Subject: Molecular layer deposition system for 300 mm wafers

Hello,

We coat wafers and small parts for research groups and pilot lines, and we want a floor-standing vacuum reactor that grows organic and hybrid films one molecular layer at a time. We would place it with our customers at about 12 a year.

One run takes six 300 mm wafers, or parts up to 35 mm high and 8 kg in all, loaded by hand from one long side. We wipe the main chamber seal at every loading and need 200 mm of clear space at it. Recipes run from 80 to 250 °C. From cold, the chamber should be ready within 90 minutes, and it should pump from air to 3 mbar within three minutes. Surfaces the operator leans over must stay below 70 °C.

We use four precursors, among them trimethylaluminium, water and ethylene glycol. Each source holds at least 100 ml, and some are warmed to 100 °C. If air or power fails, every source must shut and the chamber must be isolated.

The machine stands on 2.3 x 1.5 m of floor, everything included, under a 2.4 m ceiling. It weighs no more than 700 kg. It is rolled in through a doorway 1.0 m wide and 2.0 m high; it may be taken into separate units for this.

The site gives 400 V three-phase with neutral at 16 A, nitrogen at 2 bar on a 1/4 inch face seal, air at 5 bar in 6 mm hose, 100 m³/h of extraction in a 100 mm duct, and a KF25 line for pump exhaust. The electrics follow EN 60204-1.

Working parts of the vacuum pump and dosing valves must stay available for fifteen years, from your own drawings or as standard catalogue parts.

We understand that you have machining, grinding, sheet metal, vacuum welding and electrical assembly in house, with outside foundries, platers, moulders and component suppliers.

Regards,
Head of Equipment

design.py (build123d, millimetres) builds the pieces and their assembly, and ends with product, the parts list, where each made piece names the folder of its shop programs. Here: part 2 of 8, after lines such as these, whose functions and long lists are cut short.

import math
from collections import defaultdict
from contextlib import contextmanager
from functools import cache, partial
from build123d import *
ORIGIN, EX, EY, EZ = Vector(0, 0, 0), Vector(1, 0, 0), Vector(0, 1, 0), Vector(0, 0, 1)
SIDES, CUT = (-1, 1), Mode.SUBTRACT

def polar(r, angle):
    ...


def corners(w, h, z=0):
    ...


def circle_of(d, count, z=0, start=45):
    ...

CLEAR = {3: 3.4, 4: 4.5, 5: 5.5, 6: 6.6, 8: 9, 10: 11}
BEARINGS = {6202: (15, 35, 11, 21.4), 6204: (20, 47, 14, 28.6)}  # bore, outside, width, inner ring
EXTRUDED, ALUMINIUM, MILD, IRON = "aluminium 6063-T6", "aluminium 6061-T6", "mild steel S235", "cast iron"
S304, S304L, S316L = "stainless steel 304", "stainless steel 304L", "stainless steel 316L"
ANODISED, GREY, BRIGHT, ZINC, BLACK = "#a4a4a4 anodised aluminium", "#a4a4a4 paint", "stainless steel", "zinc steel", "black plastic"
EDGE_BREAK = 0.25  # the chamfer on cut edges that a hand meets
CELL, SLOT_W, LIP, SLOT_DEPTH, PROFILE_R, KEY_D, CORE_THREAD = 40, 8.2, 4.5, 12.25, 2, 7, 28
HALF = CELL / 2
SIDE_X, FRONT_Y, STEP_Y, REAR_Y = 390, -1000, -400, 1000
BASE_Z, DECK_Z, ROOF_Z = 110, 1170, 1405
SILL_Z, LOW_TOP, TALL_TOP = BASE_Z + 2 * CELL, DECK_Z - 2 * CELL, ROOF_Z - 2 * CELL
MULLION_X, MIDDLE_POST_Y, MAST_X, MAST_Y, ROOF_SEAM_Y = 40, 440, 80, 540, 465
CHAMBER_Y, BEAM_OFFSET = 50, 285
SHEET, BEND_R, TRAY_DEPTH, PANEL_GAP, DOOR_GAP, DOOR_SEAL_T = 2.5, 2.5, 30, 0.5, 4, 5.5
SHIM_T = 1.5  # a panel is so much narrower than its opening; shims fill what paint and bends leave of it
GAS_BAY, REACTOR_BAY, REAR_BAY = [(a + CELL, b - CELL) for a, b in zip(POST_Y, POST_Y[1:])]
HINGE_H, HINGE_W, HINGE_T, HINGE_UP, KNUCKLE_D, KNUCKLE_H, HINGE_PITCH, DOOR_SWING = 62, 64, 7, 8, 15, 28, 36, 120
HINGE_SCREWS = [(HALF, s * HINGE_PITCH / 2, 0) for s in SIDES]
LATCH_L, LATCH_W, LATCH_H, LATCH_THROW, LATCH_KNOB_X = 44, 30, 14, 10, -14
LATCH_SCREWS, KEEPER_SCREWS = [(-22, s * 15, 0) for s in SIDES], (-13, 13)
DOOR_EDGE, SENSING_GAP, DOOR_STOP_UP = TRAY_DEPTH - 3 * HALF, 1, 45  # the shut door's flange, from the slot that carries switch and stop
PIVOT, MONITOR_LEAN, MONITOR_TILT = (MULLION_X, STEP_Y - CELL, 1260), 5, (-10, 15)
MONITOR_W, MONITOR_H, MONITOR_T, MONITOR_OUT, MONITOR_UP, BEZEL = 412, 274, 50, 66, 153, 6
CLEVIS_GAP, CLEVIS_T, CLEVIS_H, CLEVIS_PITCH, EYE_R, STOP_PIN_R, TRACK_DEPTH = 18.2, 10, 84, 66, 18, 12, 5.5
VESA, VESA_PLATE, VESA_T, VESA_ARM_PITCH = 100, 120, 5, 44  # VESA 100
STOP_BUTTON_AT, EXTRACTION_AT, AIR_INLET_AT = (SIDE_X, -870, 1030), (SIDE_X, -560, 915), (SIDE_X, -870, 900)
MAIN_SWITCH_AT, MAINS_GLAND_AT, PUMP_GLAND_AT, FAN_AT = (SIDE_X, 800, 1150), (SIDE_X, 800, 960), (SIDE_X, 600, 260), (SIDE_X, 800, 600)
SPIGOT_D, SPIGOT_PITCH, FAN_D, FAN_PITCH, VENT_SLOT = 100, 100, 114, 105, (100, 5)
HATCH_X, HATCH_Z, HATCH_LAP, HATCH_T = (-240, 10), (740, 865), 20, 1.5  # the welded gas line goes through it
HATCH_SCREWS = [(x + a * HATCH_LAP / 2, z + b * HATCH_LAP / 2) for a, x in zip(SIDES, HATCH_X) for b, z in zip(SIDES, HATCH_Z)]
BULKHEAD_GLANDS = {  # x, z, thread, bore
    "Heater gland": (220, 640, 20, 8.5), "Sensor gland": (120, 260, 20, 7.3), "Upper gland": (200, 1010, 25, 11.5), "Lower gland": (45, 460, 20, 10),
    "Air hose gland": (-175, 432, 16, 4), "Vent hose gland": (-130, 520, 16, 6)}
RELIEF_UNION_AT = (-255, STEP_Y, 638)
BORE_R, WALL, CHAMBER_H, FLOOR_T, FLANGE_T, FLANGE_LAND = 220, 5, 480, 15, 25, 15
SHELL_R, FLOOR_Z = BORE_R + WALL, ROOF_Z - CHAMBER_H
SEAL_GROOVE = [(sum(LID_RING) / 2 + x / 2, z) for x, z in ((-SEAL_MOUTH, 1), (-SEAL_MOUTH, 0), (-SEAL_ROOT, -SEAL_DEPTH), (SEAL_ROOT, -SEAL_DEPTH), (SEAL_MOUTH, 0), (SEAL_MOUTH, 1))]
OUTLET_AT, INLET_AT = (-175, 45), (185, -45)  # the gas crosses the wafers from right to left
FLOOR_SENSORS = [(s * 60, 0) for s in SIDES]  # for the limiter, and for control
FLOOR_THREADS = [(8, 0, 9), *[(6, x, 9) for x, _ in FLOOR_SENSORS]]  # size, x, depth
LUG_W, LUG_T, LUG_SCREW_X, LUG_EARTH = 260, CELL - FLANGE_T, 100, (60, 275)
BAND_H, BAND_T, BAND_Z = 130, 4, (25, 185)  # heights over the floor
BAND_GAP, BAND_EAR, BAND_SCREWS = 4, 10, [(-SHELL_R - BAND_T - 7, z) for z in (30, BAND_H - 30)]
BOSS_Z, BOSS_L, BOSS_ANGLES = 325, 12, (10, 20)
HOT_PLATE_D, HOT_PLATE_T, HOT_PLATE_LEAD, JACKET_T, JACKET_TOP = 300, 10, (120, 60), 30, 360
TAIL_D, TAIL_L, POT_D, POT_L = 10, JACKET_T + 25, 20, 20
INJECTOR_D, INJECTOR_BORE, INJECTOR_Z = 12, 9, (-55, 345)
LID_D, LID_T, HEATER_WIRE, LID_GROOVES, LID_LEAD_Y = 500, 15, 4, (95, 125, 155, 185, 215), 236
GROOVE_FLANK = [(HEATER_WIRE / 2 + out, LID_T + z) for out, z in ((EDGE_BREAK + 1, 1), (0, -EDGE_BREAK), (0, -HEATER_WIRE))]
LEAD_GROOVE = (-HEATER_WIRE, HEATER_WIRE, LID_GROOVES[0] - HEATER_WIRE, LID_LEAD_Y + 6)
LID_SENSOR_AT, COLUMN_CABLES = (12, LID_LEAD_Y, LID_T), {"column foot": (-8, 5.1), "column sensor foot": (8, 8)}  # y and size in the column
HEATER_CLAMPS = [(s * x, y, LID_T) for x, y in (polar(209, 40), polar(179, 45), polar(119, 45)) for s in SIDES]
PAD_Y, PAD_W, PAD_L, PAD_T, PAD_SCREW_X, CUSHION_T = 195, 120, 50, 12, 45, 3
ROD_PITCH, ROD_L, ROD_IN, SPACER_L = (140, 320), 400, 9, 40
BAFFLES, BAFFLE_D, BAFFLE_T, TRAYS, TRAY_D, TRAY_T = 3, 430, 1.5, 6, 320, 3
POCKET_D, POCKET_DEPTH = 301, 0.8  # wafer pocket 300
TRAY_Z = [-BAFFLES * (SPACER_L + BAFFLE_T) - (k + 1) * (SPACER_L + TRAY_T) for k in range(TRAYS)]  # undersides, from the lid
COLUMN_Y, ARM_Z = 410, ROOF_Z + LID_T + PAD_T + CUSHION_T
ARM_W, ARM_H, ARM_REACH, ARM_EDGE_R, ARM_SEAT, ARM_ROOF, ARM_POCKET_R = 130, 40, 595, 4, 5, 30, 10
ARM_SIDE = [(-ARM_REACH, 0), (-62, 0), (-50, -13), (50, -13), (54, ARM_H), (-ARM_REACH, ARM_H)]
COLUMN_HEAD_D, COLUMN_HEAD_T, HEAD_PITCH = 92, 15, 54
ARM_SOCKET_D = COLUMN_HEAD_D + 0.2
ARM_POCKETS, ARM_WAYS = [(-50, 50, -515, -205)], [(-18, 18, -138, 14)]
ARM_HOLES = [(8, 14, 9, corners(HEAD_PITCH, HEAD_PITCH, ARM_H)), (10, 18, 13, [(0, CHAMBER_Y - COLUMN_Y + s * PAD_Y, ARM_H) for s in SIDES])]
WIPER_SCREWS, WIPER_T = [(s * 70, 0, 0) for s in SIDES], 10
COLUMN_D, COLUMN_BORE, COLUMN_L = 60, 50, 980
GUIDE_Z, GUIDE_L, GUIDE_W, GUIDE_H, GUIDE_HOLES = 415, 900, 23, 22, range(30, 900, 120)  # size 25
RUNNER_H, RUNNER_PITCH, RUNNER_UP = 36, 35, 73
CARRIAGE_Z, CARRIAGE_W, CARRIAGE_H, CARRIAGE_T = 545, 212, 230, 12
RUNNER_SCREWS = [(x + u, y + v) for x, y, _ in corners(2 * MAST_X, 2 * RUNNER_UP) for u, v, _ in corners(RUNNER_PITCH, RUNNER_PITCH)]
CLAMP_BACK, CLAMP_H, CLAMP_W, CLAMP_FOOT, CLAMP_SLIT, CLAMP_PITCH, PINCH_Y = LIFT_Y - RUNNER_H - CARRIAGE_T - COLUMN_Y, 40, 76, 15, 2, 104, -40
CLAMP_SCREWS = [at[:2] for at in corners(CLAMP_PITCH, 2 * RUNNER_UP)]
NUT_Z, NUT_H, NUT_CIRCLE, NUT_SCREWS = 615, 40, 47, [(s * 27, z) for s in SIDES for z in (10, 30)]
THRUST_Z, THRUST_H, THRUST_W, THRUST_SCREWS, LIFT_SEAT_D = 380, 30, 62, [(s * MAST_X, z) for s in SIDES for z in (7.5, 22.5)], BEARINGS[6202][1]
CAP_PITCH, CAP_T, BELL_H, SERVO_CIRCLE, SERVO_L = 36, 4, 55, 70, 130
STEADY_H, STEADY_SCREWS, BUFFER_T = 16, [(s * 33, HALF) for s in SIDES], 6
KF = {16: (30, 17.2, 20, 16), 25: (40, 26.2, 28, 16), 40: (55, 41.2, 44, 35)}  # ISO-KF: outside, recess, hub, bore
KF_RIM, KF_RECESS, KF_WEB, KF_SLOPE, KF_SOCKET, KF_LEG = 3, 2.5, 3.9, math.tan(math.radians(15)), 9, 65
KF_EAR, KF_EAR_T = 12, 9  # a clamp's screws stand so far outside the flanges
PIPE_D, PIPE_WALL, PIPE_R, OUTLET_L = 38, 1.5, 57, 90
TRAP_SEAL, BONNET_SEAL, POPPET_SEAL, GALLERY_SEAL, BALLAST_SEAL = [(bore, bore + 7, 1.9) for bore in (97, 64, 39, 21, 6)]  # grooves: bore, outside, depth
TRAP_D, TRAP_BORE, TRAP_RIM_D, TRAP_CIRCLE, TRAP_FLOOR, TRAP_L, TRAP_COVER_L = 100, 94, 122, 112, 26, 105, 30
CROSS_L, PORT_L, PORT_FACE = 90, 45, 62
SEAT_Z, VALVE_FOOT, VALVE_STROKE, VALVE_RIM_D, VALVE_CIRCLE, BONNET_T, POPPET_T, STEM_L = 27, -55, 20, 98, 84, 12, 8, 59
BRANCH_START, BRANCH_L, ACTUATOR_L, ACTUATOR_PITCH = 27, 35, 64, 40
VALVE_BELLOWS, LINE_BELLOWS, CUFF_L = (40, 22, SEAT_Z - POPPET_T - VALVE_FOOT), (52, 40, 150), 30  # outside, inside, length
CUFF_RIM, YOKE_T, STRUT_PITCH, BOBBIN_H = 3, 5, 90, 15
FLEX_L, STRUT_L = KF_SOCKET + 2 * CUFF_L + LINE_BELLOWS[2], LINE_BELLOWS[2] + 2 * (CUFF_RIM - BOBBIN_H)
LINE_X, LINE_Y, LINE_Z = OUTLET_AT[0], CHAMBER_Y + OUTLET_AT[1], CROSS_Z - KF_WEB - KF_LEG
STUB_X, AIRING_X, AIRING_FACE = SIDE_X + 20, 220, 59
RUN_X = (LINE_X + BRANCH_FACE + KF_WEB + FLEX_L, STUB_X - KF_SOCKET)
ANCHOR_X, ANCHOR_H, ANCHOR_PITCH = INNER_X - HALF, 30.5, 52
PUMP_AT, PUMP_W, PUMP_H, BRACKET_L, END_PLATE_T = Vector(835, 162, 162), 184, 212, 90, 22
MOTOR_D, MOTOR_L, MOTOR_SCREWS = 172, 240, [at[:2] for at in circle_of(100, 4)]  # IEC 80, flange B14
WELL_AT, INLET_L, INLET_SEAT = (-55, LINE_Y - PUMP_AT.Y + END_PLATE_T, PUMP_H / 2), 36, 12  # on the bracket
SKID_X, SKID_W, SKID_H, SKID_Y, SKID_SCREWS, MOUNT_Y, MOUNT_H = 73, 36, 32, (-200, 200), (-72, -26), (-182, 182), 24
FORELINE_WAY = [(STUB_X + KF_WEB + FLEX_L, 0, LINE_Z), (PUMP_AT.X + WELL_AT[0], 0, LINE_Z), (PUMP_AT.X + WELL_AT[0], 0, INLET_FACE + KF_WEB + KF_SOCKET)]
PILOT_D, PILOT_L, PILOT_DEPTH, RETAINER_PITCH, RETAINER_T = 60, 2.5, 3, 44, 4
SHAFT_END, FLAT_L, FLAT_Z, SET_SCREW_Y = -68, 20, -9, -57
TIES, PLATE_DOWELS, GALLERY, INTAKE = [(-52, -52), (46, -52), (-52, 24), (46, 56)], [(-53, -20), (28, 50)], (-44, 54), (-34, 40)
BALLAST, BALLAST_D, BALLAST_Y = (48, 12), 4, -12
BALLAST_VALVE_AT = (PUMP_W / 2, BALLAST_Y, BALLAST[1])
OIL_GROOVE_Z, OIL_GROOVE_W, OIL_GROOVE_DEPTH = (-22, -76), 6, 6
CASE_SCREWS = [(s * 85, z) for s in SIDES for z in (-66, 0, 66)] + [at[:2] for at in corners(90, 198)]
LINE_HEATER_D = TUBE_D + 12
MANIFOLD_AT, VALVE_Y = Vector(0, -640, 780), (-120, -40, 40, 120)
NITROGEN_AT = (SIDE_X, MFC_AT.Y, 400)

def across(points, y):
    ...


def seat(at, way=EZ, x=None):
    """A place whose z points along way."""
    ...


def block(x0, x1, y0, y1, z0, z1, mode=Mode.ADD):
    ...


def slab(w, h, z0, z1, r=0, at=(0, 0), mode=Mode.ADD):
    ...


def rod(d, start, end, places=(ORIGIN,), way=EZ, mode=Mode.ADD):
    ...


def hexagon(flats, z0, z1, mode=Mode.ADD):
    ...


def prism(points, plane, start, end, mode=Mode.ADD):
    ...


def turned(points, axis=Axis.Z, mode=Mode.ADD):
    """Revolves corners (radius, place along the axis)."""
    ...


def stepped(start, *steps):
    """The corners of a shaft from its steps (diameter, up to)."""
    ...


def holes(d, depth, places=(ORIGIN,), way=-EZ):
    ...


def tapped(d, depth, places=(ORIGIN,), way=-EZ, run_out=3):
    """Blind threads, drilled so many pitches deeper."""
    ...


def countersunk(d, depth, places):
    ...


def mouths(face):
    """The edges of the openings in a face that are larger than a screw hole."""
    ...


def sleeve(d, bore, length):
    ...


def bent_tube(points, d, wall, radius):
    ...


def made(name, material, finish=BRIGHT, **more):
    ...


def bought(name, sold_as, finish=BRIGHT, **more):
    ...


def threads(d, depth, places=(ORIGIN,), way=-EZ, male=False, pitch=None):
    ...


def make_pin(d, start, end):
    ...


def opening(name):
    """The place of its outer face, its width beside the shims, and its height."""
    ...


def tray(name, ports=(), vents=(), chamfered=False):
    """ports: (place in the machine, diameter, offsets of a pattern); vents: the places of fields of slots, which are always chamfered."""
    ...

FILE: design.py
@made("Left floor pan", "steel DC01", GREY, folder="left_deck_panel")
@made("Left deck panel", "steel DC01", GREY)
def make_left_deck_panel():
    return tray("Left deck panel")


@made("Right floor pan", "steel DC01", GREY, folder="right_deck_panel")
@made("Right deck panel", "steel DC01", GREY)
def make_right_deck_panel():
    return tray("Right deck panel")


@made("Front roof panel", "steel DC01", GREY)
def make_front_roof_panel():
    column = (0, COLUMN_Y, ROOF_Z)
    return tray("Front roof panel", [((0, CHAMBER_Y, ROOF_Z), LID_D + 3), (column, COLUMN_D + 4), (column, CLEAR[6], *WIPER_SCREWS)])


@made("Rear roof panel", "steel DC01", GREY)
def make_rear_roof_panel():
    return tray("Rear roof panel")


@made("Rear side panel", "steel DC01", GREY)
def make_rear_side_panel():
    return tray("Rear side panel")


@made("Gas bay panel", "steel DC01", GREY)
def make_gas_bay_panel():
    return tray("Gas bay panel", [(STOP_BUTTON_AT, 22.3), (AIR_INLET_AT, 14.2), (NITROGEN_AT, 14.8), (EXTRACTION_AT, SPIGOT_D + 1),
                                  (EXTRACTION_AT, CLEAR[5], *corners(SPIGOT_PITCH, SPIGOT_PITCH))], [(SIDE_X, sum(GAS_BAY) / 2, SILL_Z + 80)])


@made("Reactor bay panel", "steel DC01", GREY)
def make_reactor_bay_panel():
    return tray("Reactor bay panel", [((SIDE_X, LINE_Y, LINE_Z), KF[40][0] + 3)], [(SIDE_X, CHAMBER_Y, z) for z in (SILL_Z + 80, TALL_TOP - 80)])


@made("Bulkhead", "steel DC01", GREY)
def make_bulkhead():
    """Makes the gas bay a closed box, which the extraction holds under suction."""
    ports = [((x, STEP_Y, z), thread + 0.3) for x, z, thread, _ in BULKHEAD_GLANDS.values()] + [((x, STEP_Y, z), CLEAR[5]) for x, z in HATCH_SCREWS]
    middle = Plane(opening("Bulkhead")[0]).to_local_coords(Vector(sum(HATCH_X) / 2, STEP_Y, sum(HATCH_Z) / 2))
    wall = tray("Bulkhead", [*ports, (RELIEF_UNION_AT, 20.3)])
    with BuildPart() as piece:
        add(wall)
        slab(HATCH_X[1] - HATCH_X[0], HATCH_Z[1] - HATCH_Z[0], -SHEET, 0, 5, (middle.X, middle.Y), CUT)
    return piece.part


@made("Hatch cover", S304)
def make_hatch_cover():
    """About the line heater, round which its slot closes."""
    wide, high = (far - near + 2 * HATCH_LAP for near, far in (HATCH_X, HATCH_Z))
    with BuildPart() as piece:
        slab(wide, high, 0, HATCH_T, 5, (sum(HATCH_X) / 2, sum(HATCH_Z) / 2 - MANIFOLD_AT.Z))
        holes(LINE_HEATER_D + 0.5, HATCH_T, way=EZ)
        slab(wide, LINE_HEATER_D + 0.5, 0, HATCH_T, at=(wide / 2, 0), mode=CUT)
        holes(CLEAR[5], HATCH_T, [(x, z - MANIFOLD_AT.Z) for x, z in HATCH_SCREWS], EZ)
    return piece.part


@made("Electrics panel", "steel DC01", GREY)
def make_electrics_panel():
    return tray("Electrics panel", [(MAIN_SWITCH_AT, 22.3), (MAINS_GLAND_AT, 20.3), (PUMP_GLAND_AT, 20.3), (FAN_AT, FAN_D), (FAN_AT, CLEAR[4], *corners(FAN_PITCH, FAN_PITCH))],
                chamfered=True)


@made("Middle floor pan", "steel DC01", GREY)
def make_middle_floor_pan():
    return tray("Middle floor pan")


@made("Rear floor pan", "steel DC01", GREY)
def make_rear_floor_pan():
    return tray("Rear floor pan")


@made("Short door", "steel DC01", GREY)
def make_short_door():
    return tray("Short door")


@made("Tall door", "steel DC01", GREY)
def make_tall_door():
    return tray("Tall door")


@made("Rear door", "steel DC01", GREY)
def make_rear_door():
    return tray("Rear door", vents=[(0, REAR_Y, TALL_TOP - 110)])


@bought("Panel shim", "slotted shim for M6, picked to suit from 0.5 to 2.5 thick", material=S304)
def make_panel_shim():
    with BuildPart() as piece:
        slab(18, 24, 0, SHIM_T, 2)
        holes(CLEAR[6], SHIM_T, way=EZ)
        block(-CLEAR[6] / 2, CLEAR[6] / 2, 0, 12, 0, SHIM_T, CUT)
    return piece.part


def door_seal(name):
    _, w, h = opening(name)
    with BuildPart() as piece:
        slab(w + 2 * (DOOR_SEAL_T - DOOR_GAP), h + 2 * (DOOR_SEAL_T - DOOR_GAP), -14, -6)
        slab(w - 2 * DOOR_GAP, h - 2 * DOOR_GAP, -14, -6, mode=CUT)
    return piece.part


@bought("Hinge door leaf", "die-cast hinge 62 x 64 with stop at 120 degrees", "#303030 paint", material="zinc", threads=threads(5, HINGE_T, HINGE_SCREWS, EZ))
def make_hinge_door_leaf():
    with BuildPart() as piece:
        slab(HINGE_W / 2 - HINGE_UP, HINGE_H, 0, HINGE_T, 3, (HALF, 0))
        block(0, HALF, -KNUCKLE_H / 2, KNUCKLE_H / 2, 1, HINGE_T)
        rod(KNUCKLE_D, -KNUCKLE_H / 2, KNUCKLE_H / 2, [EZ * HINGE_UP], EY)
        rod(6.1, -KNUCKLE_H / 2, KNUCKLE_H / 2, [EZ * HINGE_UP], EY, CUT)
        holes(5, HINGE_T, HINGE_SCREWS, EZ)
    return piece.part


@bought("Hinge frame leaf", "die-cast hinge 62 x 64 with stop at 120 degrees", "#303030 paint", material="zinc")
def make_hinge_frame_leaf():
    stop_face = [Vector(r, HINGE_T - HINGE_UP).rotate(Axis.Z, DOOR_SWING) + (0, HINGE_UP) for r in (3, 12)]
    with BuildPart() as piece:
        slab(HINGE_W / 2 - HINGE_UP, HINGE_H, 0, HINGE_T, 3, (-HALF, 0))
        for s in SIDES:
            rod(KNUCKLE_D, s * (KNUCKLE_H / 2 + 0.1), s * HINGE_H / 2, [EZ * HINGE_UP], EY)
            prism([*[(p.X, p.Y) for p in stop_face], (-12, 13), (-12, 1), (0, 1)], Plane.XZ, s * (KNUCKLE_H / 2 + 0.1), s * HINGE_H / 2)
        rod(6, -HINGE_H / 2, HINGE_H / 2, [EZ * HINGE_UP], EY)
        countersunk(6, HINGE_T, [(-x, y, HINGE_T) for x, y, _ in HINGE_SCREWS])
    return piece.part


@bought("Latch case", "sprung slide latch 44 x 30", "#141414 paint", material="zinc", grams=60, threads=threads(5, 10, LATCH_SCREWS, EZ))
def make_latch_case():
    with BuildPart() as piece:
        slab(LATCH_W, LATCH_L, 0, LATCH_H, 3, (-DOOR_GAP - LATCH_W / 2, 0))
        block(-32, 0, -8.1, 8.1, 3.9, 10.1, CUT)
        block(LATCH_KNOB_X - 3 - LATCH_THROW, LATCH_KNOB_X + 3, -6.1, 6.1, 10, LATCH_H, CUT)
        holes(5, 10, LATCH_SCREWS, EZ)
    return piece.part


@bought("Latch bolt", "sprung slide latch 44 x 30", "#141414 paint", material="zinc")
def make_latch_bolt():
    with BuildPart() as piece:
        block(-20, 7, -8, 8, 4, 10)
        slab(6, 12, 10, LATCH_H + 5, at=(LATCH_KNOB_X, 0))
    return piece.part


@bought("Latch keeper", "keeper for slide latch 44 x 27", "#141414 paint", material="zinc")
def make_latch_keeper():
    with BuildPart() as piece:
        slab(27, LATCH_L, 0, LATCH_H, 3, (14, 0))
        block(0, 9, -9, 9, 3.7, 10.3, CUT)
        holes(CLEAR[6], LATCH_H, [(HALF, y, LATCH_H) for y in KEEPER_SCREWS])
        holes(11, 4, [(HALF, y, LATCH_H) for y in KEEPER_SCREWS])
    return piece.part


@bought("Door switch", "inductive safety switch 24 V, two channels, range 4", "yellow plastic", material="PBT-GF30", grams=60)
def make_door_switch():
    with BuildPart() as piece:
        block(DOOR_EDGE + SENSING_GAP, 10, -26, 26, 0, 16)
        holes(CLEAR[6], 16, [(0, s * 15) for s in SIDES], EZ)
    return piece.part


@bought("Door stop", "door stop 40 x 24 x 16 for slot 8", "black plastic", material="PA6-GF30")
def make_door_stop():
    """Lines the latch bolts up with their keepers, and keeps the door off its switch."""
    with BuildPart() as piece:
        block(DOOR_EDGE, 10, -12, 12, 0, 16)
        holes(CLEAR[6], 16, way=EZ)
    return piece.part


@bought("Earth stud", "weld stud M6 x 12 with contact flange", "copper", material=MILD, threads=threads(6, 12, [(0, 0, 14)], male=True))
def make_earth_stud():
    with BuildPart() as piece:
        turned(stepped(0, (13, 2), (6, 14)))
    return piece.part


# ---------------------------------------------------------------- Monitor

@made("Monitor clevis", ALUMINIUM, "aluminium")
def make_monitor_clevis():
    with BuildPart() as piece:
        with BuildSketch(Plane.YZ) as side:
            Circle(EYE_R)
            Rectangle(CELL, 2 * EYE_R, align=(Align.MIN, Align.CENTER))
            with Locations((CELL - CLEVIS_T / 2, 0)):
                Rectangle(CLEVIS_T, CLEVIS_H)
            fillet([v for v in side.vertices() if abs(v.X - CELL + CLEVIS_T) + abs(abs(v.Y) - EYE_R) < 0.01], 8.5)
        extrude(amount=HALF, both=True)
        block(-CLEVIS_GAP / 2, CLEVIS_GAP / 2, -EYE_R, CELL - CLEVIS_T, -CLEVIS_H, CLEVIS_H, CUT)
        holes(12, HALF, way=-EX)
        holes(8, HALF, way=EX)
        holes(3.98, HALF, [(0, STOP_PIN_R, 0)], EX)
        holes(CLEAR[6], CLEVIS_T, [(0, CELL, s * CLEVIS_PITCH / 2) for s in SIDES], -EY)
    return piece.part


@made("Monitor arm", ALUMINIUM, "aluminium")
def make_monitor_arm():
    head = [(20 - MONITOR_OUT, MONITOR_UP + 35), (-MONITOR_OUT, MONITOR_UP + 35), (-MONITOR_OUT, MONITOR_UP - 35)]
    back, front = (polar(EYE_R, math.degrees(math.atan2(z, y) + s * math.acos(EYE_R / math.hypot(y, z)))) for s, (y, z) in zip(SIDES, head[::2]))
    half, play = CLEVIS_GAP / 2 - 0.02, math.degrees(0.1 / STOP_PIN_R)
    with BuildPart() as piece:
        with BuildSketch(Plane.YZ):
            Circle(EYE_R)
            Polygon(back, *head, front, (0, 0), align=None)
            Circle(12.1 / 2, mode=CUT)
        extrude(amount=half, both=True)
        with BuildSketch(Plane.YZ.offset(half)):
            with BuildLine(mode=Mode.PRIVATE):
                track = CenterArc((0, 0), STOP_PIN_R, MONITOR_LEAN - MONITOR_TILT[1] + play, MONITOR_TILT[1] - MONITOR_TILT[0] - 2 * play)
            SlotArc(track, 4.2)
        extrude(amount=-TRACK_DEPTH, mode=CUT)
        tapped(5, 13, [(0, -MONITOR_OUT, MONITOR_UP + s * VESA_ARM_PITCH / 2) for s in SIDES], EY)
    return piece.part


@made("Monitor bush", "phosphor bronze", "phosphor bronze")
def make_monitor_bush():
    return sleeve(12.03, 8.2, 28)


@made("Monitor plate", ALUMINIUM, "aluminium")
def make_monitor_plate():
    with BuildPart() as piece:
        slab(VESA_PLATE, VESA_PLATE, 0, VESA_T, 8)
        holes(5, VESA_T, corners(VESA, VESA), EZ)
        countersunk(5, VESA_T, [(0, s * VESA_ARM_PITCH / 2, VESA_T) for s in SIDES])
    return piece.part


@bought("Monitor", "touch monitor 19 inch, 25 W by USB-C", "#b4b4b4 paint", material="aluminium A380", grams=3800, threads=threads(4, 8, corners(VESA, VESA), EZ))
def make_monitor():
    with BuildPart() as piece:
        slab(MONITOR_W, MONITOR_H, 0, MONITOR_T, 2)
        slab(MONITOR_W - 2 * BEZEL, MONITOR_H - 2 * BEZEL, MONITOR_T - 3, MONITOR_T, mode=CUT)
        holes(4, 8, corners(VESA, VESA), EZ)
    return piece.part


@bought("Monitor screen", "touch monitor 19 inch, 25 W by USB-C", "#2c2c2c plastic", material="glass", grams=700)
def make_monitor_screen():
    with BuildPart() as piece:
        slab(MONITOR_W - 2 * BEZEL - 3, MONITOR_H - 2 * BEZEL - 3, MONITOR_T - 3, MONITOR_T - 0.5)
    return piece.part


@bought("Clamp lever", "adjustable clamp lever 63, M8 x 40", "#404040 paint", material="zinc", grams=75, threads=threads(8, 40, male=True))
def make_clamp_lever():
    with BuildPart() as piece:
        turned(stepped(-40, (8, 0), (14, 8), (18, 28)))
        prism([(0, 14), (63, 34), (63, 41), (0, 27)], Plane.XZ, -5, 5)
    return piece.part


# ---------------------------------------------------------------- Chamber

@made("Chamber shell", S304L)
def make_chamber_shell():
    return sleeve(2 * SHELL_R, 2 * BORE_R, CHAMBER_H - FLANGE_LAND)


@made("Chamber flange", S304L)
def make_chamber_flange():
    socket = SHELL_R + 0.3
    with BuildPart() as piece:
        turned([(BORE_R, 0), (BORE_R, -FLANGE_LAND), (socket, -FLANGE_LAND), (socket, -FLANGE_T), (LID_D / 2, -FLANGE_T), (LID_D / 2, 0)])
        turned(SEAL_GROOVE, mode=CUT)
    return piece.part


@made("Chamber floor", S304L)
def make_chamber_floor():
    with BuildPart() as piece:
        rod(2 * SHELL_R, -FLOOR_T, 0)
        holes(PIPE_D + 0.1, FLOOR_T, [OUTLET_AT])
        holes(INJECTOR_D + 0.1, FLOOR_T, [INLET_AT])
        for d, x, depth in FLOOR_THREADS:
            tapped(d, depth, [(x, 0, -FLOOR_T)], EZ, 2)
    return piece.part


@made("Chamber lug", S304L)
def make_chamber_lug():
    with BuildPart() as piece:
        slab(LUG_W, 110, 0, LUG_T, 8, (0, BEAM_OFFSET + HALF - 55))
        holes(2 * SHELL_R + 0.6, LUG_T, way=EZ)
        holes(CLEAR[6], LUG_T, [(s * LUG_SCREW_X, BEAM_OFFSET) for s in SIDES], EZ)
        holes(12, LUG_T, [(0, BEAM_OFFSET)], EZ)  # for an eye bolt
        holes(6, LUG_T, [LUG_EARTH], EZ)
    return piece.part


@made("Sensor boss", S304L)
def make_sensor_boss():
    return sleeve(12, 6, BOSS_L)


@made("Outlet tube", S304L)
def make_outlet_tube():
    return sleeve(PIPE_D, PIPE_D - 2 * PIPE_WALL, OUTLET_L)


@made("Injector", S316L)
def make_injector():
    with BuildPart() as piece:
        rod(INJECTOR_D, *INJECTOR_Z)
        rod(INJECTOR_BORE, *INJECTOR_Z, mode=CUT)
        holes(2, INJECTOR_D, [EZ * (CHAMBER_H + z + SPACER_L / 2) for z in TRAY_Z], EY)
    return piece.part


@made("Injector plug", S316L)
def make_injector_plug():
    with BuildPart() as piece:
        turned(stepped(-3, (INJECTOR_BORE - 0.1, 0), (INJECTOR_D, 2)))
    return piece.part


def cold_tail(at, way):
    """Nickel leads in a mineral-filled tube cross the jacket; the cable begins in the pot outside it, which stays near 120 C."""
    rod(TAIL_D, -1, TAIL_L, [at], way)
    rod(POT_D, TAIL_L, TAIL_L + POT_L, [at], way)


@bought("Band heater", "mica band heater 450 x 130, 230 V 2000 W, with clamping strap and cold tail", material=S304, grams=2600,
        threads=threads(6, BAND_EAR, across(BAND_SCREWS, BAND_GAP / 2), EY))
def make_band_heater():
    ear = BAND_GAP / 2 + BAND_EAR
    with BuildPart() as piece:
        add(sleeve(2 * (SHELL_R + BAND_T), 2 * SHELL_R, BAND_H))
        block(-SHELL_R - BAND_T - 14, -SHELL_R, -ear, ear, 10, BAND_H - 10)
        block(-LID_D, 0, -BAND_GAP / 2, BAND_GAP / 2, 0, BAND_H, CUT)
        rod(6, 0, ear, across(BAND_SCREWS, 0), EY, CUT)
        rod(CLEAR[6], -ear, 0, across(BAND_SCREWS, 0), EY, CUT)
        cold_tail((SHELL_R + BAND_T, 0, BAND_H / 2), EX)
    return piece.part


@bought("Floor heater", "cast-in heating plate 300, 230 V 1200 W, with cold tail", "aluminium", material="aluminium A356", grams=1900)
def make_floor_heater():
    with BuildPart() as piece:
        rod(HOT_PLATE_D, -HOT_PLATE_T, 0)
        holes(CLEAR[8], HOT_PLATE_T)
        holes(14, HOT_PLATE_T, FLOOR_SENSORS)
        cold_tail((*HOT_PLATE_LEAD, -HOT_PLATE_T), -EZ)
    return piece.part


@bought("Chamber jacket", "insulating jacket of glass cloth and glass felt, 30 thick, 500 C, with straps", "#d8d8d0 paint", material="glass fibre felt", grams=3500)
def make_chamber_jacket():
    inside, bottom = SHELL_R + BAND_T, -FLOOR_T - HOT_PLATE_T
    with BuildPart() as piece:
        rod(2 * (inside + JACKET_T), bottom - JACKET_T, JACKET_TOP)
        rod(2 * inside - 0.6, bottom, JACKET_TOP, mode=CUT)
        block(-inside - 16, -SHELL_R, -24, 24, bottom, JACKET_TOP, CUT)
        holes(KF[40][0] + 3, JACKET_T, [(*OUTLET_AT, bottom)])
        holes(24, JACKET_T, [(*at, bottom) for at in (INLET_AT, (0, 0), *FLOOR_SENSORS, HOT_PLATE_LEAD)])
        block(BORE_R, LID_D, -TAIL_D / 2, TAIL_D / 2, BAND_Z[0] + (BAND_H - TAIL_D) / 2, JACKET_TOP, CUT)
        for angle in BOSS_ANGLES:
            with Locations(Rot(0, 0, angle)):
                block(BORE_R, LID_D, -7, 7, BOSS_Z - 7, JACKET_TOP, CUT)
    return piece.part


@bought("Thermometer", "screw-in resistance thermometer Pt1000, M6, 400 C", material=S316L, grams=20, threads=threads(6, 7, male=True))
def make_thermometer():
    with BuildPart() as piece:
        turned(stepped(-7, (6, 0), (9, 44)))
        hexagon(10, 44, 52)
    return piece.part


# ---------------------------------------------------------------- Lid and rack

def lead_track(mode, play=0):
    x0, x1, y0, y1 = LEAD_GROOVE
    slab(x1 - x0 - play, y1 - y0 - play, LID_T - HEATER_WIRE, LID_T, 1.9, (0, (y0 + y1) / 2), mode)


def heater_rings(flank):
    """Their sections, from one flank (half width, height)."""
    return [[(r - x, z) for x, z in flank] + [(r + x, z) for x, z in flank[::-1]] for r in LID_GROOVES]


@made("Lid", ALUMINIUM, "#b0b0b0 aluminium", threads=threads(8, ROD_IN + 1, corners(*ROD_PITCH), EZ))
def make_lid():
    with BuildPart() as piece:
        rod(LID_D, 0, LID_T)
        chamfer(piece.edges().filter_by(GeomType.CIRCLE), 0.5)
        lead_track(CUT)
        chamfer(mouths(piece.faces().sort_by(Axis.Z)[-1]), EDGE_BREAK)
        for groove in heater_rings(GROOVE_FLANK):
            turned(groove, mode=CUT)
        tapped(6, 10, corners(2 * PAD_SCREW_X, 2 * PAD_Y, LID_T), run_out=2)
        tapped(4, 8.5, [*HEATER_CLAMPS, LID_SENSOR_AT])
        tapped(8, ROD_IN + 1, corners(*ROD_PITCH), EZ, 2)
    return piece.part


@bought("Lid heater", "mineral-insulated heating cable 3.6 x 4, 230 V 200 W, with cold end", material=S304, grams=450)
def make_lid_heater():
    play = 0.4
    with BuildPart() as piece:
        for ring in heater_rings([((HEATER_WIRE - play) / 2, z) for z in (LID_T, LID_T - HEATER_WIRE)]):
            turned(ring)
        lead_track(Mode.ADD, play)  # its turns' cross-overs
        rod(8, LID_T, LID_T + 4, [(0, LID_LEAD_Y)])
    return piece.part


@bought("Lid thermometer", "screw-in resistance thermometer, twin Pt1000, M4, 180 C", material=S316L, threads=threads(4, 6, male=True))
def make_lid_thermometer():
    """One element serves the control, the other the limiter."""
    with BuildPart() as piece:
        rod(4, -6, 0)
        hexagon(8, 0, 6)
    return piece.part


@made("Lid pad", S304)
def make_lid_pad():
    with BuildPart() as piece:
        slab(PAD_W, PAD_L, 0, PAD_T, 5)
        holes(10, PAD_T, way=EZ)
        countersunk(6, PAD_T, [(s * PAD_SCREW_X, 0, PAD_T) for s in SIDES])
    return piece.part


@made("Lid cushion", "silicone", "grey rubber")
def make_lid_cushion():
    """Lets the lid settle flat on its flange."""
    with BuildPart() as piece:
        slab(PAD_W, PAD_L, 0, CUSHION_T, 5)
        holes(CLEAR[10], CUSHION_T, way=EZ)
    return piece.part


@made("Lid arm", ALUMINIUM, ANODISED)
def make_lid_arm():
    with BuildPart() as piece:
        prism(ARM_SIDE, Plane.YZ, -ARM_W / 2, ARM_W / 2)
        chamfer(piece.edges().sort_by_distance((0, *ARM_SIDE[1]))[1:], EDGE_BREAK)  # all but the inside corner
        with BuildSketch(Plane.XZ):
            RectangleRounded(ARM_W, 2 * ARM_H, ARM_EDGE_R)
        extrude(amount=ARM_REACH, both=True, mode=Mode.INTERSECT)
        holes(ARM_SOCKET_D, ARM_H, [EZ * ARM_SEAT])
        for x0, x1, y0, y1 in ARM_POCKETS + ARM_WAYS:
            slab(x1 - x0, y1 - y0, -ARM_H, ARM_ROOF, ARM_POCKET_R, (0, (y0 + y1) / 2), CUT)
        for d, wide, deep, places in ARM_HOLES:
            holes(CLEAR[d], ARM_H, places)
            holes(wide, deep, places)
        chamfer(mouths(piece.faces().sort_by(Axis.Z)[-1]), EDGE_BREAK)
    return piece.part


@made("Rack spacer", S316L)
def make_rack_spacer():
    with BuildPart() as piece:
        add(sleeve(12, 9, SPACER_L))
        holes(2, 6, [EZ * (SPACER_L / 2)], EX)
    return piece.part


@made("Baffle", S316L)
def make_baffle():
    with BuildPart() as piece:
        rod(BAFFLE_D, 0, BAFFLE_T)
        holes(CLEAR[8], BAFFLE_T, corners(*ROD_PITCH), EZ)
    return piece.part


@made("Wafer tray", S316L)
def make_wafer_tray():
    """A notch at each side lets a wand under the wafer."""
    with BuildPart() as piece:
        with BuildSketch():
            Circle(TRAY_D / 2)
            with GridLocations(ROD_PITCH[0], 0, 2, 1):
                SlotCenterToCenter(ROD_PITCH[1], 28, 90)
            with GridLocations(TRAY_D, 0, 2, 1):
                SlotOverall(90, 24, mode=CUT)
        extrude(amount=TRAY_T)
        holes(POCKET_D, POCKET_DEPTH, [EZ * TRAY_T])
        holes(CLEAR[8], TRAY_T, corners(*ROD_PITCH), EZ)
    return piece.part


# ---------------------------------------------------------------- Lid lift

@made("Lift column", S304)
def make_lift_column():
    with BuildPart() as piece:
        rod(COLUMN_D, 0, COLUMN_L)
        chamfer(piece.edges().sort_by(Axis.Z)[0], 1.5)
        holes(COLUMN_BORE, COLUMN_L, way=EZ)
    return piece.part


@made("Column head", S304)
def make_column_head():
    with BuildPart() as piece:
        turned(stepped(-10, (COLUMN_BORE - 0.3, 0), (COLUMN_HEAD_D, COLUMN_HEAD_T)))
        rod(36, -10, COLUMN_HEAD_T, mode=CUT)
        holes(8, COLUMN_HEAD_T, corners(HEAD_PITCH, HEAD_PITCH), EZ)
    return piece.part


@bought("Column grommet", "cable grommet for bore 50, two holes", "black rubber", material="rubber EPDM")
def make_column_grommet():
    with BuildPart() as piece:
        rod(COLUMN_BORE + 0.4, 0, 20)
        for y, d in COLUMN_CABLES.values():
            holes(d, 20, [EY * y], EZ)
    return piece.part


@made("Column wiper", "acetal (POM)", BLACK)
def make_column_wiper():
    with BuildPart() as piece:
        slab(164, 84, 0, WIPER_T, 10)
        holes(COLUMN_D + 0.6, WIPER_T, way=EZ)
        holes(6, WIPER_T, WIPER_SCREWS, EZ)
    return piece.part


def tee(stem, bar, stem_end, root, bar_end, high):
    """A block whose outline is a T, with room for the cutter in its two inside corners."""
    half = [(stem / 2, stem_end), (stem / 2, root), (bar / 2, root), (bar / 2, bar_end)]
    with BuildSketch() as outline:
        Polygon(*half, *[(-x, y) for x, y in half[::-1]], align=None)
        fillet([v for v in outline.vertices() if abs(abs(v.X) - stem / 2) + abs(v.Y - root) < 0.01], 6.5)
    extrude(outline.sketch, high, EZ)


@made("Column clamp", ALUMINIUM, ANODISED)
def make_column_clamp():
    with BuildPart() as piece:
        tee(CLAMP_W, CLAMP_PITCH + 20, PINCH_Y - 10, CLAMP_BACK - CLAMP_FOOT, CLAMP_BACK, CLAMP_H)
        holes(COLUMN_D, CLAMP_H, way=EZ)
        block(-CLAMP_SLIT / 2, CLAMP_SLIT / 2, -COLUMN_D, 0, 0, CLAMP_H, CUT)
        holes(CLEAR[8], CLAMP_FOOT, [(s * CLAMP_PITCH / 2, CLAMP_BACK, CLAMP_H / 2) for s in SIDES], -EY)
        holes(CLEAR[8], CLAMP_W, [(0, PINCH_Y, CLAMP_H / 2)], -EX)
        tapped(8, 20, [(0, PINCH_Y, CLAMP_H / 2)], EX)
    return piece.part


@made("Carriage plate", MILD, ZINC)
def make_carriage_plate():
    sunk = [(x, y, CARRIAGE_T) for x, y in RUNNER_SCREWS + [(x, NUT_Z - CARRIAGE_Z + z) for x, z in NUT_SCREWS]]
    with BuildPart() as piece:
        slab(CARRIAGE_W, CARRIAGE_H, 0, CARRIAGE_T, 6)
        holes(CLEAR[6], CARRIAGE_T, sunk)
        holes(11, 6.5, sunk)
        holes(8, CARRIAGE_T, CLAMP_SCREWS, EZ)
    return piece.part


@made("Nut block", ALUMINIUM, ANODISED)
def make_nut_block():
    with BuildPart() as piece:
        block(-35, 35, -RUNNER_H, 30, 0, NUT_H)
        holes(36.1, NUT_H, way=EZ)
        tapped(6, 13, circle_of(NUT_CIRCLE, 4), EZ)
        tapped(6, 13, across(NUT_SCREWS, -RUNNER_H), EY)
    return piece.part


@made("Thrust block", ALUMINIUM, ANODISED)
def make_thrust_block():
    """Its two bearings stand 0.1 proud, so that the cap clamps them."""
    with BuildPart() as piece:
        tee(THRUST_W, 2 * MAST_X + CELL, THRUST_W / 2, 0, -THRUST_W / 2, THRUST_H - 0.1)
        holes(31, THRUST_H, way=EZ)
        holes(LIFT_SEAT_D, 2 * BEARINGS[6202][2], [EZ * THRUST_H])
        holes(50, 3, way=EZ)
        tapped(4, 10, corners(CAP_PITCH, CAP_PITCH, THRUST_H))
        tapped(5, 11, circle_of(SERVO_CIRCLE, 4), EZ)
        holes(CLEAR[6], THRUST_W, across(THRUST_SCREWS, 0), -EY)
    return piece.part


@made("Bearing cap", ALUMINIUM, ANODISED)
def make_bearing_cap():
    with BuildPart() as piece:
        slab(CAP_PITCH + 14, CAP_PITCH + 14, 0, CAP_T, 5)
        holes(30, CAP_T, way=EZ)
        holes(CLEAR[4], CAP_T, corners(CAP_PITCH, CAP_PITCH), EZ)
    return piece.part


@made("Motor bell", ALUMINIUM, ANODISED)
def make_motor_bell():
    with BuildPart() as piece:
        slab(THRUST_W, THRUST_W, 0, BELL_H, 3)
        rod(49.95, BELL_H, BELL_H + 2.5)
        holes(42, BELL_H + 2.5, way=EZ)
        holes(50.05, 4, way=EZ)
        holes(CLEAR[5], BELL_H, circle_of(SERVO_CIRCLE, 4), EZ)
        holes(KEY_D, THRUST_W, [EZ * 17, EZ * 43], -EY)  # for the key of the coupling's clamp screws
    return piece.part


@made("Steady block", ALUMINIUM, ANODISED)
def make_steady_block():
    with BuildPart() as piece:
        block(-45, 45, -25, 32, 0, STEADY_H)
        holes(31, STEADY_H, way=EZ)
        holes(LIFT_SEAT_D, 12, [EZ * STEADY_H])
        holes(CLEAR[6], STEADY_H, STEADY_SCREWS, EZ)
    return piece.part


@made("Lift buffer", "rubber NBR", "black rubber")
def make_lift_buffer():
    return sleeve(50, 32, BUFFER_T)


@bought("Guide rail", "linear guide size 25, rail 900 with two blocks", "steel", material="bearing steel 100Cr6", grams=2900)
def make_guide_rail():
    with BuildPart() as piece:
        half = [(GUIDE_W / 2, 0), (GUIDE_W / 2, 8), (GUIDE_W / 2 - 3, 11), (GUIDE_W / 2 - 3, 14), (GUIDE_W / 2, 17), (GUIDE_W / 2, GUIDE_H)]
        prism(half + [(-x, z) for x, z in half[::-1]], Plane.XZ, -GUIDE_L, 0)
        holes(7, GUIDE_H, [(0, y, GUIDE_H) for y in GUIDE_HOLES])
        holes(11, 7, [(0, y, GUIDE_H) for y in GUIDE_HOLES])
    return piece.part


@bought("Guide block", "linear guide size 25, rail 900 with two blocks", "steel", material="bearing steel 100Cr6", grams=510,
        threads=threads(6, 8, corners(RUNNER_PITCH, RUNNER_PITCH, RUNNER_H)))
def make_guide_block():
    side = GUIDE_W / 2 + 0.05
    with BuildPart() as piece:
        slab(48, 84, 5.5, RUNNER_H)
        half = [(side, 0), (side, 8.05), (side - 3, 11.05), (side - 3, 13.95), (side, 16.95), (side, GUIDE_H + 0.05)]
        prism(half + [(-x, z) for x, z in half[::-1]], Plane.XZ, -42, 42, CUT)
        holes(6, 8, corners(RUNNER_PITCH, RUNNER_PITCH, RUNNER_H))
    return piece.part


@bought("Ball screw", "ball screw 20 x 5 with flange nut and machined ends", "steel", material="steel C45", grams=2250, threads=threads(15, 10, [EZ * 8], male=True, pitch=1))
def make_ball_screw():
    top = TALL_TOP - THRUST_Z
    with BuildPart() as piece:
        turned(stepped(-22, (12, -2), (15, THRUST_H), (20, top - 12), (15, top - 2)))
    return piece.part


@bought("Ball nut", "ball screw 20 x 5 with flange nut and machined ends", "steel", material="steel C45", grams=350)
def make_ball_nut():
    with BuildPart() as piece:
        turned(stepped(-10, (58, 0), (36, NUT_H - 2)))
        rod(20.1, -10, NUT_H, mode=CUT)
        holes(CLEAR[6], 10, circle_of(NUT_CIRCLE, 4))
    return piece.part


@bought("Lift coupling", "clamp coupling 32 x 40, bores 12 and 14", "aluminium", material=ALUMINIUM, grams=70)
def make_lift_coupling():
    with BuildPart() as piece:
        rod(32, 0, 40)
        holes(12, 40, way=EZ)
        holes(14, 21, way=EZ)
    return piece.part


@bought("Lift motor case", "servo motor 60, 230 V 400 W, 1.27 N m, with 24 V brake and absolute encoder", "black paint", material="aluminium A380", grams=1800)
def make_lift_motor_case():
    with BuildPart() as piece:
        slab(60, 60, -SERVO_L, 0, 3)
        for x, y, _ in corners(60, 60):
            slab(22, 22, -SERVO_L, -7, 4, (x, y), CUT)
        rod(50, 0, 3)
        holes(14.1, 33, [EZ * 3])
        holes(CLEAR[5], 7, circle_of(SERVO_CIRCLE, 4))
    return piece.part


@bought("Lift motor shaft", "servo motor 60, 230 V 400 W, 1.27 N m, with 24 V brake and absolute encoder", "steel", material="steel C45")
def make_lift_motor_shaft():
    return make_pin(14, -29.9, 30)


@bought("Lid switch", "inductive safety sensor 24 V, two channels, block form", "yellow plastic", material="PBT-GF30", grams=50)
@bought("Limit switch", "inductive proximity sensor 24 V, block form", "#e8a01c plastic", material="PBT-GF30", grams=40)
def make_limit_switch():
    with BuildPart() as piece:
        prism([(-48, 7), (-20, 7), (-20, 0), (10, 0), (10, 16), (-48, 16)], Plane.XZ, -17, 17)
        holes(CLEAR[6], 16, [(0, s * 9) for s in SIDES], EZ)
    return piece.part


# ---------------------------------------------------------------- Vacuum line

def kf_end(size, face=0, way=1):
    """The corners of a KF flange from its bore round to its hub; the piece lies toward way from the face."""
    outside, recess, hub, bore = (d / 2 for d in KF[size])
    points = [(bore, KF_RECESS), (recess, KF_RECESS), (recess, 0), (outside, 0), (outside, KF_RIM), (hub, KF_RIM + (outside - hub) * KF_SLOPE)]
    return [(r, face + way * z) for r, z in points][::way]


HUB_R, KF_BORE_R = KF[40][2] / 2, KF[40][3] / 2


@made("KF40 flange", S304L)
def make_kf40_flange():
    with BuildPart() as piece:
        turned([*kf_end(40), (HUB_R, KF_SOCKET + 6), (KF_BORE_R, KF_SOCKET + 6)])
        holes(PIPE_D + 0.1, 6, [EZ * KF_SOCKET], EZ)
    return piece.part


@made("KF16 flange", S304L)
def make_kf16_flange():
    with BuildPart() as piece:
        turned([*kf_end(16), (KF[16][2] / 2, PORT_L), (KF[16][3] / 2, PORT_L)])
    return piece.part

@made("Trap cup", S304L)
def make_trap_cup():
    with BuildPart() as piece:
        turned([*kf_end(40), (HUB_R, TRAP_FLOOR - 4), (TRAP_D / 2, TRAP_FLOOR - 4), (TRAP_D / 2, TRAP_L - 6), (TRAP_RIM_D / 2, TRAP_L - 6), (TRAP_RIM_D / 2, TRAP_L),
                (TRAP_BORE / 2, TRAP_L), (TRAP_BORE / 2, TRAP_FLOOR), (KF_BORE_R, TRAP_FLOOR)])
        holes(CLEAR[5], 6, circle_of(TRAP_CIRCLE, 4, TRAP_L))
    return piece.part


def face_groove(groove, at=ORIGIN, way=EZ):
    bore, outside, depth = groove
    add(sleeve(outside, bore, depth).moved(seat(at, -way)), mode=CUT)


@made("Trap cover", S304L)
def make_trap_cover():
    with BuildPart() as piece:
        turned([(KF_BORE_R, 0), (TRAP_RIM_D / 2, 0), (TRAP_RIM_D / 2, 9), (HUB_R, 9), *kf_end(40, TRAP_COVER_L, -1)])
        face_groove(TRAP_SEAL, way=-EZ)
        holes(5, 9, circle_of(TRAP_CIRCLE, 4), EZ)
    return piece.part


@bought("Trap insert", "trap insert of rolled corrugated stainless foil, 93 x 79", material=S304, grams=250)
def make_trap_insert():
    high = TRAP_L - TRAP_FLOOR - 0.4
    with BuildPart() as piece:
        for d in (93, 75, 57, 39, 21):
            rod(d, 10, high - 10)
            rod(d - 4, 10, high - 10, mode=CUT)
        with PolarLocations(27.5, 3):
            Box(36, 2, high, align=(Align.CENTER, Align.CENTER, Align.MIN))
    return piece.part


@made("Cross tube", S304L)
def make_cross_tube():
    with BuildPart() as piece:
        turned(kf_end(40) + kf_end(40, CROSS_L, -1))
        for way in (EX, -EX, -EY):
            holes(KF[16][2] + 0.1, PORT_FACE, [EZ * (CROSS_L / 2)], way)
    return piece.part


@made("Stop valve body", S304L)
def make_stop_valve_body():
    with BuildPart() as piece:
        turned([(KF_BORE_R, SEAT_Z), (30, SEAT_Z), (30, VALVE_FOOT), (VALVE_RIM_D / 2, VALVE_FOOT), (VALVE_RIM_D / 2, VALVE_FOOT + 10), (35, VALVE_FOOT + 10),
                (35, SEAT_Z + 10), (HUB_R, SEAT_Z + 10), *kf_end(40, KF_LEG, -1)])
        holes(PIPE_D + 0.1, KF_LEG, way=-EY)
        holes(5, 10, circle_of(VALVE_CIRCLE, 4, VALVE_FOOT, 0), EZ)
    return piece.part


@made("Valve branch", S304L)
def make_valve_branch():
    return sleeve(PIPE_D, PIPE_D - 2 * PIPE_WALL, BRANCH_L)


@made("Stop valve bonnet", S304L)
def make_stop_valve_bonnet():
    with BuildPart() as piece:
        rod(VALVE_RIM_D, -BONNET_T, 0)
        holes(12.5, BONNET_T)
        face_groove(BONNET_SEAL)
        holes(CLEAR[5], BONNET_T, circle_of(VALVE_CIRCLE, 4, start=0))
        tapped(5, 7.5, corners(ACTUATOR_PITCH, ACTUATOR_PITCH, -BONNET_T), EZ, 2)
    return piece.part


@made("Stop valve poppet", S304L, threads=threads(8, 9, [EZ * (-POPPET_T - STEM_L - 2)], male=True))
def make_stop_valve_poppet():
    shoulder = -POPPET_T - STEM_L
    with BuildPart() as piece:
        turned(stepped(shoulder - 11, (8, shoulder - 2), (6.2, shoulder), (12, -POPPET_T), (52, 0)))
        face_groove(POPPET_SEAL)
    return piece.part


@made("Stop valve bellows", S316L)
def make_stop_valve_bellows():
    return sleeve(*VALVE_BELLOWS)


@made("Foreline bellows", S316L)
def make_foreline_bellows():
    return sleeve(*LINE_BELLOWS)


@made("Bellows cuff", S304L)
def make_bellows_cuff():
    with BuildPart() as piece:
        turned(stepped(0, (PIPE_D, CUFF_L - CUFF_RIM), (LINE_BELLOWS[0], CUFF_L)))
        holes(KF[40][3], CUFF_L, way=EZ)
    return piece.part


@made("Foreline", S304L)
def make_foreline():
    return bent_tube(FORELINE_WAY, PIPE_D, PIPE_WALL, PIPE_R)


@made("Foreline run", S304L)
def make_foreline_run():
    with BuildPart() as piece:
        add(sleeve(PIPE_D, PIPE_D - 2 * PIPE_WALL, RUN_X[1] - RUN_X[0]))
        holes(KF[16][2] + 0.1, PIPE_D, [EZ * (AIRING_X - RUN_X[0])], EX)
    return piece.part


@made("Bellows yoke", S304L)
def make_bellows_yoke():
    with BuildPart() as piece:
        with BuildSketch() as outline:
            Circle(LINE_BELLOWS[0] / 2 + 3)
            SlotCenterToCenter(STRUT_PITCH, 24)
            fillet([v for v in outline.vertices() if abs(v.X) < STRUT_PITCH / 3], 6)
        extrude(amount=YOKE_T)
        holes(PIPE_D + 0.3, YOKE_T, way=EZ)
        holes(CLEAR[6], YOKE_T, pair(STRUT_PITCH / 2), EZ)
    return piece.part


@made("Bellows strut", S304)
def make_bellows_strut():
    """Two of them take the 170 N with which the air pushes a bellows shut, and leave it free to give sideways."""
    with BuildPart() as piece:
        rod(12, 0, STRUT_L)
        for at, way in ((ORIGIN, EZ), (EZ * STRUT_L, -EZ)):
            tapped(6, 12, [at], way)
    return piece.part


@bought("Strut buffer", "rubber buffer 20 x 15 with stud and nut M6 on steel plates", "black rubber", material="rubber NR",
        threads=threads(6, 10, male=True) + threads(6, 6, [EZ * BOBBIN_H]))
def make_strut_buffer():
    with BuildPart() as piece:
        turned(stepped(-10, (6, 0), (20, BOBBIN_H)))
        holes(6, 6, [EZ * BOBBIN_H])
    return piece.part


@bought("Pipe anchor", "half of a block clamp for tube 38", "aluminium", material=ALUMINIUM)
def make_pipe_anchor():
    with BuildPart() as piece:
        slab(ANCHOR_PITCH + 18, 30, 0.5, ANCHOR_H, 4)
        rod(PIPE_D, -15, 15, way=EY, mode=CUT)
        holes(CLEAR[6], ANCHOR_H, pair(ANCHOR_PITCH / 2), EZ)
    return piece.part


ACTUATOR = "compact air cylinder 40 x 20, extended by its spring with 200 N, with reed switch"


@bought("Valve actuator", ACTUATOR, "aluminium", material=EXTRUDED, grams=420)
def make_valve_actuator():
    with BuildPart() as piece:
        slab(54, 54, -ACTUATOR_L, 0, 5)
        holes(12.1, ACTUATOR_L - 6)
        holes(CLEAR[5], ACTUATOR_L, corners(ACTUATOR_PITCH, ACTUATOR_PITCH))
    return piece.part


ROD_OUT = SEAT_Z - POPPET_T - STEM_L - VALVE_FOOT + BONNET_T


@bought("Actuator rod", ACTUATOR, material=S304, threads=threads(8, 14, [EZ * ROD_OUT]))
def make_actuator_rod():
    with BuildPart() as piece:
        rod(12, 6 - ACTUATOR_L + VALVE_STROKE, ROD_OUT)
        holes(8, 14, [EZ * ROD_OUT])
    return piece.part


def make_centring_ring(size):
    lip, high = KF[size][1] - 0.2, KF_WEB / 2 + 2
    with BuildPart() as piece:
        turned(stepped(-high, (lip, -KF_WEB / 2), (lip + 1, KF_WEB / 2), (lip, high)))
        rod(lip - 2, -high, high, mode=CUT)
    return piece.part


def make_clamp_half(size):
    rim, bore = KF[size][0] / 2, KF[size][2] / 2 + 1.5
    flank = [(r, KF_WEB / 2 + KF_RIM + (rim - r) * KF_SLOPE) for r in (rim + 2.2, bore)] + [(bore, 8), (rim + 5, 8)]
    with BuildPart() as piece:
        turned(flank + [(r, -z) for r, z in flank[::-1]])
        block(-2 * rim, 2 * rim, -2 * rim, 1, -8, 8, CUT)
        for s, d in zip(SIDES, (5, CLEAR[5])):
            block(s * (rim + 2.5), s * (rim + KF_EAR + 6), 1, KF_EAR_T, -6, 6)
            holes(d, KF_EAR_T, [EX * (s * (rim + KF_EAR))], EY)
    return piece.part


@bought("Wing screw", "wing screw DIN 316 M5x20", ZINC, material=MILD, threads=threads(5, 20, male=True))
def make_wing_screw():
    with BuildPart() as piece:
        turned(stepped(-20, (5, 0), (9, 11)))
        prism([(-4, 7), (4, 7), (11, 13), (10, 18), (0, 12), (-10, 18), (-11, 13)], Plane.YZ, -1.2, 1.2)
    return piece.part


def kf16_unit(d, length):
    with BuildPart() as piece:
        turned([*kf_end(16), (KF[16][2] / 2, 22), (d / 2, 22), (d / 2, length), (0, length), (0, 20), (KF[16][3] / 2, 20)])
    return piece.part


@bought("Vacuum gauge", "Pirani and diaphragm gauge KF16, 0.001 to 1300 mbar, 24 V 2 W", material=S316L, grams=160)
def make_vacuum_gauge():
    return kf16_unit(42, 70)


@bought("Vent valve", "solenoid vent valve KF16, normally shut, 24 V 4 W, push-in 6", material=S316L, grams=250)
def make_vent_valve():
    return kf16_unit(36, 70)


@bought("Airing valve", "solenoid airing valve KF16, normally open, opens 2 s after it is switched off, 24 V 3 W", material=S316L, grams=250)
def make_airing_valve():
    """Lets air into the foreline behind the shut stop valve whenever the pump stops, so that no oil is sucked back."""
    return kf16_unit(36, 80)


@bought("Relief valve", "overpressure relief valve KF16, opens at 30 mbar, outlet for hose 10", material=S316L, grams=80)
def make_relief_valve():
    return kf16_unit(28, 45)


# ---------------------------------------------------------------- Pump

@made("Pump bracket", ALUMINIUM, GREY)
def make_pump_bracket():
    with BuildPart() as piece:
        with BuildSketch(Plane.XZ):
            RectangleRounded(PUMP_W, PUMP_H, 4)
        extrude(amount=BRACKET_L)
        holes(24, BRACKET_L, way=-EY)
        holes(35, PILOT_DEPTH + 7, way=-EY)  # seat of the lip seal
        holes(PILOT_D, PILOT_DEPTH, way=-EY)  # centres the pump block
        holes(70, 72, [EY * -BRACKET_L], EY)
        holes(80.05, 4, [EY * -BRACKET_L], EY)
        holes(CLEAR[6], BRACKET_L, across(MOTOR_SCREWS, 0), -EY)
        holes(11, 20, across(MOTOR_SCREWS, 0), -EY)
        holes(36, PUMP_H / 2 - GALLERY[1] + 10, [WELL_AT])
        holes(KF[40][2], INLET_SEAT, [WELL_AT])
        holes(18, -WELL_AT[1], across([GALLERY], 0), -EY)
        face_groove(GALLERY_SEAL, *across([GALLERY], 0), EY)
        holes(BALLAST_D, 2 - BALLAST_Y, across([BALLAST], 0), -EY)
        face_groove(BALLAST_SEAL, *across([BALLAST], 0), EY)
        holes(6, PUMP_W / 2 - BALLAST[0] + 3, [BALLAST_VALVE_AT], -EX)
        tapped(10, 12, [BALLAST_VALVE_AT], -EX)
        with BuildSketch(Plane.XZ):
            SlotCenterPoint((0, sum(OIL_GROOVE_Z) / 2), (0, OIL_GROOVE_Z[1]), OIL_GROOVE_W)
        extrude(amount=OIL_GROOVE_DEPTH, mode=CUT)
        tapped(8, 19, across(TIES, 0), -EY)
        tapped(6, 16, across(CASE_SCREWS, 0), -EY)
        tapped(8, 19, [(s * SKID_X, y, -PUMP_H / 2) for s in SIDES for y in SKID_SCREWS], EZ)
        holes(10, PUMP_H / 2, [EY * (SET_SCREW_Y + END_PLATE_T)])  # drain, and way for the set screw's key
    return piece.part
